# One-hand guitar capo

**What and who**
- A capo for steel-string guitars: a clamp that holds all six strings down behind one fret. The player squeezes it to open and lets go to hold.
- For players who change key between songs, or during one, with one hand free.

**Must fit**
- Necks 43 mm wide at the nut and up to 52 mm at the highest fret used.
- Necks 20 to 25 mm thick at the middle, fingerboard included, with a rounded back. Frets and strings add 2 mm.
- Fingerboards crowned to a radius of 300 to 400 mm.

**Targets**
- Clamping force of 30 to 70 N on every such neck. Less lets strings buzz; more pulls them sharp.
- At most 40 N from the hand at full opening.
- At most 16 mm wide along the neck over the strings, so the next fret stays playable.
- Shut, it fits in 110 x 100 x 25 mm. At most 70 g.
- At most 1 mm of total sideways shake at the jaw's tip.
- 30,000 full openings.
- No lasting bend from a 60 N squeeze at full opening, and no damage if it snaps shut off the neck.

**Environment**
- Sweaty hands; cases left in cars, from -10 to 60 °C.
- Clamped, no bare metal touches the guitar, and nothing stains its finish.

**Business**
- 200,000 a year. A cheap accessory.
- We make small cast and moulded goods. Assembly is bench work with simple fixtures, and a tool may have one moving slide at most.

**Design reasoning**

## What the neck and the hand ask for

The pads must part by more than 25 + 2 = 27 mm at the middle of the neck. With the pivot just outside the fingerboard's edge, that middle lies 33 to 38 mm from the pivot. The spring must give at least 30 N there on a thin neck, yet need no more than 40 N from the fingers at full opening. The worst loads on the metal are a 60 N squeeze against the open stop and the blow when the handle slips.

## Design decisions

**1. Both handles hang behind the neck.** The alternative is a clothes peg, with its handles beyond the pivot. The bar reaches 72 mm from the pivot to cross a 52 mm neck, so a 110 mm length leaves 38 mm for the handles. Full opening takes 1,960 N mm (decision 2), or 1,960 / 38 = 52 N even at their very ends. So one lever is an L, with the string bar on top and a rear handle for the palm. The other runs down as an arm, turns under the neck as a jaw, and ends in a front handle for two fingers. At full opening the fingers pull 62 mm below the pivot: 1,960 / 62 = 32 N.

**2. A torsion spring in the hub.** A compression spring between the handles would need seats on two faces that swing 30 degrees, and would hang where the hand closes. A coil round the pivot is covered by the hub.
- It is 2.6 mm music wire on a 13 mm mean diameter, with 3.6 turns. Counting a third of each leg, its rate is 206,000 x 2.24 / (148 + 17) = 2,800 N mm per radian, or 49 N mm a degree.
- At rest it is wound 13 degrees, of which play on its bearing takes 3. That leaves 490 N mm. After 30 degrees of opening it gives 40 x 49 = 1,960 N mm.
- Wire stress is then 1,960 / 1.726 = 1,140 MPa, or 1,340 MPa at the inside of the coil: 70% of the wire's 1,900 MPa. In 2.4 mm wire the same torque gives about 1,670 MPa there, or 88%.
- In 2.8 mm wire the same turns stack to 13.0 mm, and the hub has 12.9 mm inside. It would need a wider hub. 2.6 mm wire bears the load once, but its fatigue life is still open.

**3. No adjuster.** A screw could set the force for each neck, but it adds pieces and a step for the player. The spring alone gives (10 + 17) x 49 / 38 = 35 N on a thin, wide neck and (10 + 25) x 49 / 33 = 52 N on a thick, narrow one. The price is that scatter between springs goes straight into the clamping force. Unsorted, a spring 7 degrees slack would give only 20 x 49 / 38 = 26 N on a thin, wide neck, and one 7 degrees tight would reach 83% of the wire's strength at the inside of the coil. So the springs are sorted by their torque at 17 degrees of opening, where a nominal one gives 27 x 49 = 1,320 N mm. Those from 1,200 to 1,520 N mm pass, which is 2.5 degrees slack to 4 degrees tight.

**4. A long sleeve for a bearing.** The neck lever's eye closes the hub on one side, and its bore alone is only 1.8 mm long. With 0.06 mm of clearance it would let the jaw's tip shake by nearly 4 mm. So a sleeve runs from the eye right through the coil, which makes the bearing 12.8 mm long. Tilt then allows about 0.55 mm at the tip, and end play adds 0.25 mm. The sleeve also carries the coil's side load.

**5. A shoulder rivet sets the end play.** Its shoulder seats on a boss inside the string lever and its head holds the neck lever on. The 13.05 mm between them, less the 12.8 mm sleeve, leaves 0.25 mm however hard the end is rolled over. A plain rivet would clamp the joint by an amount that depends on the operator.

**6. Levers in die-cast aluminium A380.** The levers weigh about 40 g; in zinc they would weigh about 100 g and break the 70 g limit alone. Filled nylon would be light, but the spring loads the levers even at rest, and in a hot car they would creep. At 200,000 a year the dies pay for themselves.

**7. Stops at both ends.**
- Shut, the arm meets a rubber foot under a short horn of the hub, so letting go ends on rubber before metal.
- Open, a flat on a rib under the arm lands on the rear handle, before the wire is overwound. A 60 N squeeze leaves (60 x 62 - 1,960) / 14.5 = 121 N on about 10 mm², or 12 MPa.

**8. Pads shaped to the guitar.** Both are non-staining nitrile rubber of 60 Shore A.
- The string pad is hollowed to a 400 mm radius, about 1 mm deep over its 58 mm working length. Across 40 mm of strings, a 300 mm fingerboard differs from that by under 0.2 mm, which the rubber takes up.
- At the hub the pad turns down into a bumper that reaches 5.4 mm below its face, past strings and frets, to bear on the fingerboard's edge.
- The neck pad is 1.5 mm thick and climbs from the jaw round the elbow onto the arm.

## Making the pieces

- **Levers:** pressure die cast, with the die pulling along the pivot axis. Draft is 1.5 degrees in the deep half and 3 degrees in the shallow one, but 1 degree on the sleeve. The string lever needs no slide; the neck lever needs one, for the groove of the spring's short leg. The bores are reamed to 6.5 and 4.5 mm. Black paint keeps sweat off, with bores and glue seats masked.
- **Spring:** formed on a wire former, stress relieved, blackened, oiled and sorted by torque. The coil's mean diameter is five times the wire's, which is comfortable to form.
- **Rivet:** cold headed from C10C steel and blackened. Its shallow tubular end rolls over with little force.
- **Cap:** die cast in zinc, which fills its 0.8 mm top. It hides the rolled end.
- **Pads:** compression moulded. The neck pad is moulded in its bent shape, so it does not pull away from the elbow. Both backs copy the drafted seats.

Bought in: casting alloys, wire, rubber compound, adhesive, grease and paint.

## Putting it together

1. Glue the pads on while the levers are apart and the seats are open.
2. Lay the neck lever in a nest, sleeve upward. Grease it, drop the spring over the sleeve and turn it until the short leg lies in its groove.
3. Wind the long leg back with a fixture and lower the string lever over the coil.
4. Push the rivet in from the eye's side, roll its end over, and check the swing and that the jaw's tip shakes by no more than 1 mm in all. Then let the capo close on a gauge shaped like the thinnest, widest neck, and pass it only if it presses with at least 30 N.
5. Glue on the cap.

## Check against the brief

| Target | Verdict |
|---|---|
| Necks up to 25 mm thick, plus 2 mm | Met: opens to at least 30 mm at the middle of the neck |
| Necks up to 52 mm wide | Met: 58 mm working length |
| 30 to 70 N | Met when new, with sorted springs: 35 to 52 N with a nominal one, and at most (14 + 25) x 49 / 33 = 58 N with one at the upper limit. One at the lower limit gives 1,200 / 38 = 31.6 N on a thin, wide neck, which leaves 1.6 N for friction in the pivot, so every capo is checked for 30 N there once it is riveted. What a spring loses with use and heat has to be measured, and both lower limits raised to cover it. The rejects make the spring dearer |
| Hand force, 40 N | Met: 32 N, or 44 x 49 / 62 = 35 N with a spring at the upper limit of the sorting |
| 16 mm over the strings | Met: 14 mm |
| 110 x 100 x 25 mm, shut | Met: 100 x 89 x 20.5 mm |
| 70 g | Met: 63 g |
| 1 mm shake | Met at nominal sizes, 0.8 mm; the reamer's tolerance takes it to about 0.95 mm, so the rivet's shoulder is held to a diameter of 6.44 to 6.46 mm. That leaves 0.05 mm for scatter in the lengths of the cast sleeve and the rivet's shoulder, so every capo is checked for shake once it is riveted |
| 30,000 openings | Not shown: the inside of the coil reaches 70 to 77% of the wire's strength, and handbooks advise little over half for 100,000 cycles without shot peening. The fatigue has to be worked out, and the wire peened or its stress lowered if it falls short, before the test |
| 60 N squeeze | To be tested, once the stress in the arm's root and the rear handle, notches included, is worked out |
| Snapping shut | **Missed** as drawn: the notch beside the horn may yield, and has to be strengthened before the test |
| Heat, cold and sweat | To be tested |
| No bare metal, no stains | To be tested on real necks, once the neck pad covers the jaw's nose too: rubber covers the faces that bear on the guitar |
| Cheap | Not costed: pieces, dies, sorting and checks are to be priced before release |

Weak spots, all open but the last:
- A spring at the upper limit of the sorting reaches 77% of the wire's strength at the inside of the coil, so the test of 30,000 openings must use such springs.
- Snapping shut may put some 600 N through the rubber foot, and the notch between the hub's cheek and horn may yield locally. Before release it needs a larger fillet or a thicker cheek, sized for that blow; either takes room from the arm or the coil. Still to be worked out are the stress in the notch under the blow, the radius or thickness that brings it below yield, and how the arm or the coil makes way. The model doesn't have either yet.
- The neck lever's thick arm root may cast slightly porous. Trial castings must be cut open there, and the root thinned or fed better if they show pores.
- The jaw's nose is bare for its last few millimetres and can touch the neck if the capo is put on carelessly. The neck pad has to be extended over it.
- The hollow pad does not suit flat classical fingerboards, which the brief doesn't ask for.

design.py (build123d, millimetres) builds the pieces and their assembly, and ends with product, the parts list, where each made piece names the folder of its shop programs. Its other words: bodies: what moves as one, the first standing still; joins: how the copies of a body hold; joints: a tree, each at 0 in the pose drawn; stops: copies that meet at the end of a range; springs: their two ends; order: each copy with the way it comes from, and how far; show: about six seconds of the product at work; stands: false if it is held, hung or bolted down; set: formed after fitting; yearly: how many are made in a year; spec: the ratings, loads, sizes and flows of such a product; turn: leaves its place by turning.

FILE: design.py
"""Trigger capo for a guitar: two die-cast levers on a shoulder rivet, shut by a torsion spring in the hub."""
from functools import cache
from math import cos, radians, sin, tan

from build123d import *


# The levers, the pads and the spring have their origin in the middle of the pivot, which runs along y.
PIVOT_HEIGHT = 78
WIDTH = 14
HALF = WIDTH / 2
EDGE_R, ROOT_R = 0.8, 0.5
DRAFT, SHORT_DRAFT = 1.5, 3  # in the deep and the shallow half of each die
SWING = 30  # from the closed stop to the open stop

# Pivot
HUB_R = 11
ROOM_R, ROOM_FILLET = 8.2, 1.2  # room for the coil
CHEEK, CHEEK_R, CHEEK_TILT = 1.3, 7.4, 6.5  # closes the string lever's hub, and thickens toward the handle as the coil climbs
HORN_FILLET, HANDLE_FILLET, RAMP_X, RAMP = 1, 2.5, 1, 25  # blend the cheek into the horn and the handle
BOSS_D, BOSS_Y, BOSS_CONE = 8.4, -3.9, 20  # on the cheek, for the rivet's shoulder
SPIGOT_D, SPIGOT = 13, 1  # outside the cheek, under the cap
EYE, EYE_GAP, EYE_STEP = 2.8, 0.2, 1.9  # the neck lever's eye, proud on the far side, and the arm's step under it
TAIL, TAIL_TOP, TAIL_UNDER = 19, 93, 32  # the eye's tail down the arm, and the slopes of its gussets
SLEEVE_D, SLEEVE_DRAFT, SLEEVE_PLAY = 9.3, 1, 0.1  # runs from the eye right through the coil
BORE_D, HOLE_D, BORE_CHAMFER = 6.5, 4.5, 0.2  # reamed H7, in the sleeve and in the boss
HEAD_D, HEAD_T, HEAD_PLAY = 9.5, 1.6, 0.15  # the rivet's shoulder sets this play and the sleeve's
RECESS_D, HEAD_SUNK = 10.3, 1  # in the eye, for the rivet's head
JOURNAL_D, SHANK_D, PIN_R = BORE_D - 0.06, HOLE_D - 0.04, 0.2
ROLL_D, ROLL_T, TUBE_D, TUBE_DEPTH = 6.6, 0.7, 3, 1  # the rivet's tubular end, as rolled over
CAP_D, CAP_T, CAP_EDGE_R = 16, 2.7, 0.7
CAP_WALL, GLUE_GAP = 0.8, 0.1
STRING_PARTING, NECK_PARTING = -HALF + CHEEK, HALF - 3.3
EYE_Y = HALF + EYE_GAP
HEAD_Y = EYE_Y + EYE - HEAD_SUNK + HEAD_PLAY
JOURNAL_LENGTH, GRIP = HEAD_Y - BOSS_Y, BOSS_Y + HALF + SPIGOT

# String lever
BAR_SLOPE, TOP_SLOPE = 16, 18.5
BAR_SEAT, BAR_LENGTH, LIP = 5.2, 73.3, 1.3
HORN = 10.2
HORN_GAP = 1.5  # above the arm, filled by the string pad's foot
BACK_LEAN, INSIDE_LEAN, INSIDE, KNEE = 4, 3, 6.2, 36.5
LONG_SEAT, SEAT_PLAY, SEAT_LEAN = 0.5, 0.4, 5  # the long leg lies in a recess, above a ledge

# Neck lever
ARM_SLOPE, ARM_TOP, ARM_UNDER = 51, 0.8, -3.7
JAW_SLOPE, JAW_TOP, JAW_UNDER, JAW_LENGTH = -2.5, -22.7, -26.9, 53.5
ELBOW_R, NOSE_R = 7, 1.3
CROWN = 10  # degrees at which the finger face falls away to both sides
RIB_SLOPE, RIB_UNDER, RIB_R = 54, -4.5, 14  # the rib under the arm's far side, which runs out into the elbow
STOP_FROM, STOP_TO, STOP_WIDTH = 12.5, 16.5, 2.8  # the open stop on the rib, beside the long leg
SHORT_SEAT, SEAT_ENTRY, SEAT_R = -2.7, 8.8, 2.5  # floor of the short leg's groove, and its way through the arm

# Pads
PAD_WIDTH = 13
STRING_PAD_T, STRING_PAD_END, BEVEL = 3.3, 71, 1.2
FINGERBOARD_R = 400
BUMPER_T, BUMPER_WIDTH, BUMPER_R = 1.5, 11, 0.5
BUMPER_DROP = 4.5
FOOT_FROM, FOOT_TO, FOOT_SQUEEZE = 8.7, 11.4, 0.6  # the bumper's foot under the horn, which is the closed stop
NECK_PAD_T, NECK_PAD_START, NECK_PAD_END, NECK_PAD_R = 1.5, 12.5, 49, 0.7

WIRE_D, COIL_R, PITCH, WHOLE_TURNS, COIL_END, COIL_PLAY = 2.6, 6.5, 2.65, 3, 220, 0.25
PRELOAD = 13  # degrees that the coil is wound up at rest; its play on the sleeve takes 3 of them
LONG_LEG, KINK, KINK_AT, KINK_R = 30.5, 6, 16.5, 15
TIP_Y = 3.3  # the kink turns the long leg in from the handle's edge
SHORT_LEG, TOE, CRANK_R = 19.5, 3, 5  # toed in, so that only its tip presses


def slanted(angle):
    """Axes that fall to the left at this angle: (along from the pivot, above that line) gives (x, z)."""
    c, s = cos(radians(angle)), sin(radians(angle))
    return lambda along, above: (-along * c - above * s, -along * s + above * c)


def meet(angle_a, above_a, angle_b, above_b):
    """Where two slanted lines cross."""
    turn = radians(angle_b - angle_a)
    return slanted(angle_a)((above_b - above_a * cos(turn)) / sin(turn), above_a)


def across(y):
    """The sketch plane at y; it faces the near side."""
    return Plane.XZ.offset(-y)


def outline(corners):
    """A face from corners (x, z, radius)."""
    with BuildLine() as line:
        FilletPolyline([c[:2] for c in corners], radius=[c[2] for c in corners], close=True)
    face = Face(line.wire())
    return face if face.normal_at().Z > 0 else -face


def rise(length, angle=DRAFT):
    return length * tan(radians(angle))


def drafted(face, y_from, y_to, angle):
    """A face drawn along y, narrowing by the draft angle."""
    plane = Plane((0, y_from, 0), z_dir=(0, y_to - y_from, 0))
    with BuildPart() as prism:
        extrude(across(y_from) * face, abs(y_to - y_from), plane.z_dir)
        draft(prism.faces() - prism.faces().filter_by(Axis.Y), plane, angle)
    return prism.part


bar, arm, jaw = slanted(BAR_SLOPE), slanted(ARM_SLOPE), slanted(JAW_SLOPE)
back, inside = slanted(90 - BACK_LEAN), slanted(90 - INSIDE_LEAN)
HORN_END = ARM_TOP + HORN_GAP
stop = slanted(90 - INSIDE_LEAN - SWING)  # open stop: the rib meets the inside of the rear handle
STOP_FACE = -INSIDE - rise(NECK_PARTING - STRING_PARTING)

STRING_OUTLINE = [
    (*meet(TOP_SLOPE, HUB_R, 90 - BACK_LEAN, -HUB_R), HUB_R),
    (*meet(TOP_SLOPE, HUB_R, BAR_SLOPE + 90, BAR_LENGTH), 2),  # tip and lip
    (*bar(BAR_LENGTH, BAR_SEAT - LIP), 1.2),
    (*bar(BAR_LENGTH - 2, BAR_SEAT - LIP), 1.2),
    (*bar(BAR_LENGTH - 3, BAR_SEAT), 0.8),
    (*bar(HORN, BAR_SEAT), 0.8),  # horn
    (*meet(ARM_SLOPE, HORN_END, BAR_SLOPE + 90, HORN), 1.2),
    (*arm(0, HORN_END), 1), (*inside(0, -INSIDE), 3),
    (*inside(KNEE, -INSIDE), 5),  # rear handle
    (16.5, -54, 60), (24.3, -71, 10), (24.3, -74.5, 1.5),
    (23, -76.4, 1.3), (24, -PIVOT_HEIGHT, 1.3), (27.5, -PIVOT_HEIGHT, 3),  # hook
    (28.5, -71.5, 10), (20.7, -54, 60),
    (*back(KNEE - 1, -HUB_R), 9)]

FINGER_FACE = [  # from the jaw's nose, over two hollows and their ridge, to the handle's tip
    (*jaw(JAW_LENGTH, JAW_TOP), NOSE_R), (-42.9, -31, 16), (-43.1, -43, 8), (-44.3, -46, 5), (-44.4, -61, 45),
    (-52.2, -PIVOT_HEIGHT, NOSE_R)]
NECK_OUTLINE = [
    (*arm(0, ARM_TOP), 0),
    (*meet(ARM_SLOPE, ARM_TOP, JAW_SLOPE, JAW_TOP), ELBOW_R),
    *FINGER_FACE,
    (-48.3, -PIVOT_HEIGHT, 2.2), (-41.4, -63, 50), (-40.2, -46, 30), (-38.7, -37, 20),  # back of the front handle
    (*jaw(42.2, JAW_UNDER), 2)]
ELBOW = meet(ARM_SLOPE, ARM_UNDER, JAW_SLOPE, JAW_UNDER)
ARM_ROOT = [(*ELBOW, ELBOW_R + 4), (*arm(0, ARM_UNDER), 0)]
rib = slanted(RIB_SLOPE)
RIB = [(*meet(RIB_SLOPE, RIB_UNDER, JAW_SLOPE, JAW_UNDER), RIB_R), (*rib(0, RIB_UNDER), 0)]
STOP = [RIB[0], (*rib(STOP_TO + 2.5, RIB_UNDER), 3), (*stop(STOP_TO, STOP_FACE), 1), (*stop(STOP_FROM, STOP_FACE), 1),
        (*rib(STOP_FROM - 2, RIB_UNDER), 3), RIB[1]]
EYE_TAIL = [(*slanted(TAIL_TOP)(0, ROOM_R), 0), (*meet(TAIL_TOP, ROOM_R, ARM_SLOPE, ARM_TOP + 0.7), 5),
            (*arm(TAIL, ARM_TOP - 1), 1.5), (*arm(TAIL, ARM_UNDER), 1.5),
            (*meet(TAIL_UNDER, -ROOM_R, RIB_SLOPE, RIB_UNDER), 5), (*slanted(TAIL_UNDER)(0, -ROOM_R), 0)]

# The wire runs up the long leg, through the kink, round the coil, and through the crank into the short leg.
COIL_ANGLE = 360 * WHOLE_TURNS + KINK + COIL_END
SHORT_Y = STRING_PARTING + COIL_PLAY + WIRE_D / 2
LONG_Y = SHORT_Y + PITCH * COIL_ANGLE / 360
EXIT_SLOPE, LEG_SLOPE = COIL_END - 90, ARM_SLOPE - TOE
LONG_TIP = inside(LONG_LEG, WIRE_D / 2 - INSIDE - LONG_SEAT - rise(TIP_Y - STRING_PARTING))
SHORT_TIP = arm(SHORT_LEG, SHORT_SEAT - WIRE_D / 2)
LEG_ABOVE = Vector(SHORT_TIP).dot(Vector(slanted(LEG_SLOPE)(0, 1)))
LONG_RUN = [across(TIP_Y).from_local_coords(LONG_TIP),
            *(across(LONG_Y).from_local_coords(slanted(90 - KINK)(along, -COIL_R)) for along in (KINK_AT, 0))]
SHORT_RUN = [slanted(EXIT_SLOPE)(0, COIL_R), meet(EXIT_SLOPE, COIL_R, LEG_SLOPE, LEG_ABOVE), SHORT_TIP]


def room(floor, tilt=0):
    """What is hollowed out of a lever for the coil, from the floor's plane outward."""
    with BuildPart() as hollow:
        with BuildSketch(floor.offset(-2)):
            Circle(ROOM_R - rise(2))
        extrude(amount=WIDTH + 2, taper=-DRAFT)
        split(bisect_by=floor.rotated((0, 0, tilt)).offset(rise(COIL_R, tilt)))
        fillet(hollow.faces().filter_by(GeomType.PLANE).sort_by(SortBy.AREA)[0].edges(), ROOM_FILLET)
    return hollow.part


def long_seat():
    """The long leg's way out of the hub and the wider recess for its end, both open to the far side."""
    corner = (LONG_TIP[0] + WIRE_D / 2 + rise(HALF - TIP_Y, SHORT_DRAFT), LONG_TIP[1])
    with BuildPart() as seat:
        for y, length in ((LONG_Y, LONG_LEG), (TIP_Y, LONG_LEG - STOP_TO)):
            with BuildSketch(across(HALF)):
                with Locations(Location(corner, -SEAT_LEAN) * Pos(0, -2 * SEAT_PLAY)):
                    Rectangle(COIL_R, length, align=(Align.MAX, Align.MIN))
            extrude(amount=HALF - y + WIRE_D / 2 + SEAT_PLAY, taper=SHORT_DRAFT)
    return seat.part


@cache
def string_lever_casting():
    profile = outline(STRING_OUTLINE)
    with BuildSketch() as with_cheek:
        add(profile)
        Circle(CHEEK_R)
        fillet(with_cheek.vertices().sort_by_distance(arm(CHEEK_R, HORN_END))[0], HORN_FILLET)
        fillet(with_cheek.vertices().sort_by_distance(inside(CHEEK_R / 2, -INSIDE))[0], HANDLE_FILLET)
    with BuildPart() as near_side:
        add(drafted(with_cheek.face(), STRING_PARTING, -HALF, SHORT_DRAFT))
        fillet(near_side.faces().sort_by(Axis.Y)[0].edges(), EDGE_R)
        with BuildSketch(across(-HALF)):
            Circle(SPIGOT_D / 2)
        extrude(amount=SPIGOT, taper=SHORT_DRAFT)
    with BuildPart() as lever:
        add(drafted(profile, STRING_PARTING, HALF, DRAFT))
        fillet(lever.faces().sort_by(Axis.Y)[-1].edges(), EDGE_R)
        with BuildPart():  # ramp from the thin part of the cheek up to the handle
            add(drafted(with_cheek.face(), STRING_PARTING, BOSS_Y, DRAFT))
            split(bisect_by=Plane((RAMP_X, STRING_PARTING, 0), z_dir=(rise(1, RAMP), -1, 0)))
        add(room(-across(STRING_PARTING), CHEEK_TILT), mode=Mode.SUBTRACT)
        add(long_seat(), mode=Mode.SUBTRACT)
        add(near_side)
        with BuildSketch(across(BOSS_Y)):
            Circle(BOSS_D / 2)
        extrude(amount=BOSS_Y - STRING_PARTING, taper=-BOSS_CONE)
    return lever.part


def short_seat(reach=0):
    """The short leg's groove and its way through the arm's root, open toward +x as far as reach."""
    entry, end = slanted(EXIT_SLOPE)(0, SEAT_ENTRY), arm(SHORT_LEG + 1.5, SHORT_SEAT)
    profile = outline([(*entry, 0), (*meet(EXIT_SLOPE, SEAT_ENTRY, ARM_SLOPE, SHORT_SEAT), SEAT_R), (*end, ROOT_R),
                       (reach, end[1] - rise(reach - end[0], SHORT_DRAFT), 0), (reach, entry[1] + rise(reach - entry[0], SHORT_DRAFT), 0)])
    with BuildPart() as seat:
        extrude(across(SHORT_Y) * profile, WIRE_D / 2 + COIL_PLAY, both=True)
        draft(seat.faces().filter_by(Axis.Y), Plane.YZ.offset(SHORT_TIP[0]), -DRAFT)
    return seat.part


def crown(side):
    """What comes off one edge of the finger face, so that the face falls away to that side."""
    y = side * NECK_PARTING
    profile = outline([*FINGER_FACE, (-53, -90, 0), (-30, -90, 0), (-30, -10, 0), (-55, -10, 0)])
    with BuildSketch() as handle:
        add(profile)
        offset(amount=0.05 - rise(NECK_PARTING - y), kind=Kind.INTERSECTION)
    with BuildPart() as kept:
        add(drafted(handle.face(), y, side * (HALF + 0.05), CROWN))
        fillet(kept.faces().sort_by(Axis.Y, reverse=side > 0)[0].edges(), EDGE_R)
    with BuildPart() as waste:
        with Locations((-50, y + side * HALF / 2, -50)):
            Box(25, HALF, 65)
        add(kept, mode=Mode.SUBTRACT)
    return waste.part


def eye_block():
    """The eye with its tail and gusset, drawn from the parting; the coil and the long leg lie under its overhang."""
    with BuildSketch() as eye:
        add(outline(EYE_TAIL))
        Circle(ROOM_R)
    with BuildPart() as block:
        add(drafted(eye.face(), NECK_PARTING, EYE_Y + EYE, SHORT_DRAFT))
        fillet(block.faces().sort_by(Axis.Y)[-1].edges(), CAP_EDGE_R)
    return block.part


def sleeve():
    """The neck lever's bearing, on which the coil lies."""
    r, tip = SLEEVE_D / 2, BOSS_Y + SLEEVE_PLAY
    profile = outline([(0, EYE_Y + 1, 0), (r + 1.5, EYE_Y + 1, 0), (r + 1.5, EYE_Y, 0), (r, EYE_Y, ROOM_FILLET),
                       (r - rise(EYE_Y - tip, SLEEVE_DRAFT), tip, 0), (0, tip, 0)])
    with BuildPart() as bearing:
        revolve(profile, Axis.Y)
    return bearing.part


@cache
def neck_lever_casting():
    profile, ribbed = outline(NECK_OUTLINE + ARM_ROOT), outline(NECK_OUTLINE + RIB)
    with BuildPart() as far_side:
        add(eye_block())
        split(bisect_by=across(EYE_Y), keep=Keep.BOTTOM)
        add(eye_block() & drafted(ribbed, NECK_PARTING, EYE_Y, -DRAFT))  # under the eye the deep half's draft runs on
        with BuildPart():
            add(drafted(ribbed, NECK_PARTING, HALF, SHORT_DRAFT))
            fillet(faces().sort_by(Axis.Y)[-1].edges(), EDGE_R)
    with BuildPart() as lever:
        add(drafted(profile, NECK_PARTING, -HALF, DRAFT))
        fillet(lever.faces().sort_by(Axis.Y)[0].edges(), EDGE_R)
        add(drafted(outline(NECK_OUTLINE + STOP), NECK_PARTING, NECK_PARTING - STOP_WIDTH, DRAFT))
        add(far_side)
        add(room(across(EYE_Y - EYE_STEP)), mode=Mode.SUBTRACT)
        add(short_seat(), mode=Mode.SUBTRACT)
        add([crown(side) for side in (-1, 1)], mode=Mode.SUBTRACT)
        add(sleeve())
        with BuildSketch(across(EYE_Y + EYE)):
            Circle(RECESS_D / 2)
        extrude(amount=HEAD_SUNK, taper=10, mode=Mode.SUBTRACT)
    return lever.part


def reamed(casting, d, y):
    """A casting with its bore, countersunk at y, where the rivet enters."""
    with BuildPart() as lever:
        add(casting)
        with Locations(-across(y)):
            CounterSinkHole(d / 2, d / 2 + BORE_CHAMFER, WIDTH, counter_sink_angle=90)
    return lever.part


def make_string_lever():
    return reamed(string_lever_casting(), HOLE_D, BOSS_Y)


def make_neck_lever():
    return reamed(neck_lever_casting(), BORE_D, HEAD_Y - HEAD_PLAY)


def make_string_pad():
    """It lies flat, along -x, as in its mould."""
    start, top, middle = HORN - 1, BAR_SEAT + 1.5, BAR_SEAT - STRING_PAD_T
    ends = middle - (STRING_PAD_END - start) ** 2 / (8 * FINGERBOARD_R)
    face, rear, foot, sole = -HORN - BUMPER_T, -start - 0.3, slanted(ARM_SLOPE - BAR_SLOPE), ARM_TOP - FOOT_SQUEEZE
    profile = outline([(face, BAR_SEAT, 0), (face, -BUMPER_DROP, 0.8), (*foot(FOOT_TO, sole), 0.6), (*foot(FOOT_FROM, sole), 0.6),
                       (*foot(FOOT_FROM, HORN_END + 1), 0.6), (rear, 0, 0.6), (rear, BAR_SEAT, 0)])
    with BuildPart() as pad:
        with BuildSketch(Plane.XZ):
            with BuildLine():
                ThreePointArc((-start, ends), (-(start + STRING_PAD_END) / 2, middle), (-STRING_PAD_END, ends))
                Polyline((-start, ends), (-start, top), (-STRING_PAD_END, top), (-STRING_PAD_END, ends))
            make_face()
        extrude(amount=PAD_WIDTH / 2, both=True)
        fillet(pad.edges().filter_by(Axis.Z).sort_by(Axis.X)[:2], BEVEL + 0.3)
        chamfer(pad.edges().filter_by(GeomType.CIRCLE).sort_by(SortBy.LENGTH)[-2:], BEVEL)
        with BuildPart() as bumper:
            extrude(Plane.XZ * profile, BUMPER_WIDTH / 2, both=True)
            fillet(bumper.faces().filter_by(Axis.Y).edges(), BUMPER_R)
        add(Rot(0, BAR_SLOPE, 0) * string_lever_casting(), mode=Mode.SUBTRACT)  # its back copies the drafted seat
    return pad.part


def neck_pad_line(out, past=0):
    """The corners of a line that runs this far above the neck pad's seat."""
    return [(*arm(NECK_PAD_START - past, ARM_TOP + out), 0),
            (*meet(ARM_SLOPE, ARM_TOP + out, JAW_SLOPE, JAW_TOP + out), ELBOW_R - out),
            (*jaw(NECK_PAD_END + past, JAW_TOP + out), 0)]


def make_neck_pad():
    profile = outline(neck_pad_line(NECK_PAD_T) + neck_pad_line(-NECK_PAD_T)[::-1])
    with BuildPart() as pad:
        extrude(Plane.XZ * profile, PAD_WIDTH / 2, both=True)
        sides, ends = pad.faces().filter_by(Axis.Y), pad.edges().filter_by(Axis.Y).sort_by(Axis.X)
        fillet([*sides[0].edges(), *sides[1].edges(), *ends[:2], *ends[-2:]], NECK_PAD_R)
        add(neck_lever_casting(), mode=Mode.SUBTRACT)  # its back copies the drafted seat
    return pad.part


def make_torsion_spring():
    with BuildLine() as long_leg:
        FilletPolyline(LONG_RUN, radius=KINK_R)
    with BuildLine() as coil:
        Helix(PITCH, LONG_Y - SHORT_Y, COIL_R)
    with BuildLine() as short_leg:
        FilletPolyline(SHORT_RUN, radius=CRANK_R)
    runs = [long_leg.line, across(LONG_Y) * Rot(0, 0, -KINK) * coil.line, across(SHORT_Y) * short_leg.line]
    path = Wire([edge for run in runs for edge in run.edges()])
    with BuildPart() as spring:
        with BuildSketch(Plane(path @ 0, z_dir=path % 0)):
            Circle(WIRE_D / 2)
        sweep(path=path)
    return spring.part


def pin_body():
    """The rivet's profile (r, z, radius) from the middle of its head to the root of its shank."""
    return [(0, -HEAD_T, 0), (HEAD_D / 2, -HEAD_T, 1), (HEAD_D / 2, 0, PIN_R), (JOURNAL_D / 2, 0, PIN_R),
            (JOURNAL_D / 2, JOURNAL_LENGTH, PIN_R), (SHANK_D / 2, JOURNAL_LENGTH, PIN_R)]


def make_pivot_pin():
    end = JOURNAL_LENGTH + GRIP
    profile = outline([*pin_body(), (SHANK_D / 2, end, 0), (ROLL_D / 2, end, 0), (ROLL_D / 2, end + ROLL_T, 0.6),
                       (TUBE_D / 2, end + ROLL_T, 0.8), (TUBE_D / 2, end - TUBE_DEPTH, PIN_R), (0, end - TUBE_DEPTH, 0)])
    with BuildPart() as pin:
        revolve(Plane.XZ * profile, Axis.Z)
    return pin.part


def make_pivot_cap():
    r, bore, depth = CAP_D / 2, SPIGOT_D / 2 + GLUE_GAP, CAP_T - CAP_WALL
    profile = outline([(0, depth, 0), (bore - rise(depth, SHORT_DRAFT), depth, ROOT_R), (bore, 0, 0), (r, 0, 0),
                       (r - rise(CAP_T), CAP_T, CAP_EDGE_R), (0, CAP_T, 0)])
    with BuildPart() as cap:
        revolve(Plane.XZ * profile, Axis.Z)
    return cap.part


def placed(point, y=0):
    return [point[0], y, point[1] + PIVOT_HEIGHT]

if __name__ == "__main__":
    pivot = Location((0, 0, PIVOT_HEIGHT))
    assembly = Compound(children=[
        pivot * make_string_lever(),  # String lever-1
        pivot * make_neck_lever(),  # Neck lever-1
        pivot * make_torsion_spring(),  # Torsion spring-1
        pivot * Location((0, HEAD_Y, 0), (90, 0, 0)) * make_pivot_pin(),  # Pivot pin-1
        pivot * Location((0, -HALF, 0), (90, 0, 0)) * make_pivot_cap(),  # Pivot cap-1
        pivot * Rot(0, -BAR_SLOPE, 0) * make_string_pad(),  # String pad-1
        pivot * make_neck_pad(),  # Neck pad-1
    ])

product = {
    "name": "Trigger guitar capo",
    "yearly": 200000,
    "pieces": {
        # The levers are masked in the bores and on the glued seats; the bore and the coil are greased at assembly
        "String lever": {"folder": "string_lever", "material": "aluminium A380", "finish": "black paint"},
        "Neck lever": {"folder": "neck_lever", "material": "aluminium A380", "finish": "black paint"},
        # The spring is music wire of 1,900 MPa, stress relieved after forming, phosphated dark and oiled
        "Torsion spring": {"folder": "torsion_spring", "material": "spring steel", "finish": "blackened steel"},
        "Pivot pin": {"folder": "pivot_pin", "material": "cold-heading steel C10C", "finish": "blackened steel", "set": True},
        "Pivot cap": {"folder": "pivot_cap", "material": "zinc", "finish": "black paint"},
        # The pads are a non-staining compound of 60 Shore A
        "String pad": {"folder": "string_pad", "material": "rubber NBR", "finish": "black rubber"},
        "Neck pad": {"folder": "neck_pad", "material": "rubber NBR", "finish": "black rubber"}},
    "bodies": {"string side": ["String lever-1"], "neck side": ["Neck lever-1", "Neck pad-1"]},
    "joins": [["Pivot pin-1", "String lever-1", "stake"], ["Pivot cap-1", "String lever-1", "glue"],
              ["String pad-1", "String lever-1", "glue"], ["Neck pad-1", "Neck lever-1", "glue"]],
    "joints": [{"name": "squeeze", "type": "hinge", "on": "string side", "moves": "neck side",
                "at": placed((0, 0)), "axis": [0, -1, 0], "range": [0, SWING]}],
    "stops": [{"joint": "squeeze", "at": 0, "between": ["Neck lever-1", "String pad-1"]},
              {"joint": "squeeze", "at": SWING, "between": ["Neck lever-1", "String lever-1"]}],
    "springs": [{"copy": "Torsion spring-1", "from": ["string side", placed(LONG_TIP, TIP_Y)],
                 "to": ["neck side", placed(SHORT_TIP, SHORT_Y)]}],
    "order": [{"put": ["Neck lever-1"]},
              {"put": ["Neck pad-1"], "from": [-0.5, 0, 1], "travel": 15},
              {"put": ["Torsion spring-1"], "from": [0, -1, 0], "travel": 15,
               "turn": {"at": placed((0, 0)), "axis": [0, -1, 0], "angle": 40}},
              {"group": "bar", "steps": [{"put": ["String lever-1"]}, {"put": ["String pad-1"], "from": [0, 1, 0], "travel": 15}]},
              {"put": ["@bar"], "from": [0, -1, 0], "travel": 15},  # while a fixture winds the long leg back
              {"put": ["Pivot pin-1"], "from": [0, 1, 0], "travel": 20},
              {"put": ["Pivot cap-1"], "from": [0, -1, 0], "travel": 8}],
    "stands": False,  # it is held in the hand or clamps a neck
    "spec": {"size": [100, 20.5, 89], "grams": 63, "celsius": [-10, 60], "drop_mm": 1200, "loads": [{"joint": "squeeze", "newtons": 60}]},
    "show": [{"move": {"squeeze": SWING}, "seconds": 1.5}, {"move": {"squeeze": 21}, "seconds": 1},
             {"move": {"squeeze": SWING}, "seconds": 1.5}, {"move": {"squeeze": 0}, "seconds": 2}],
}
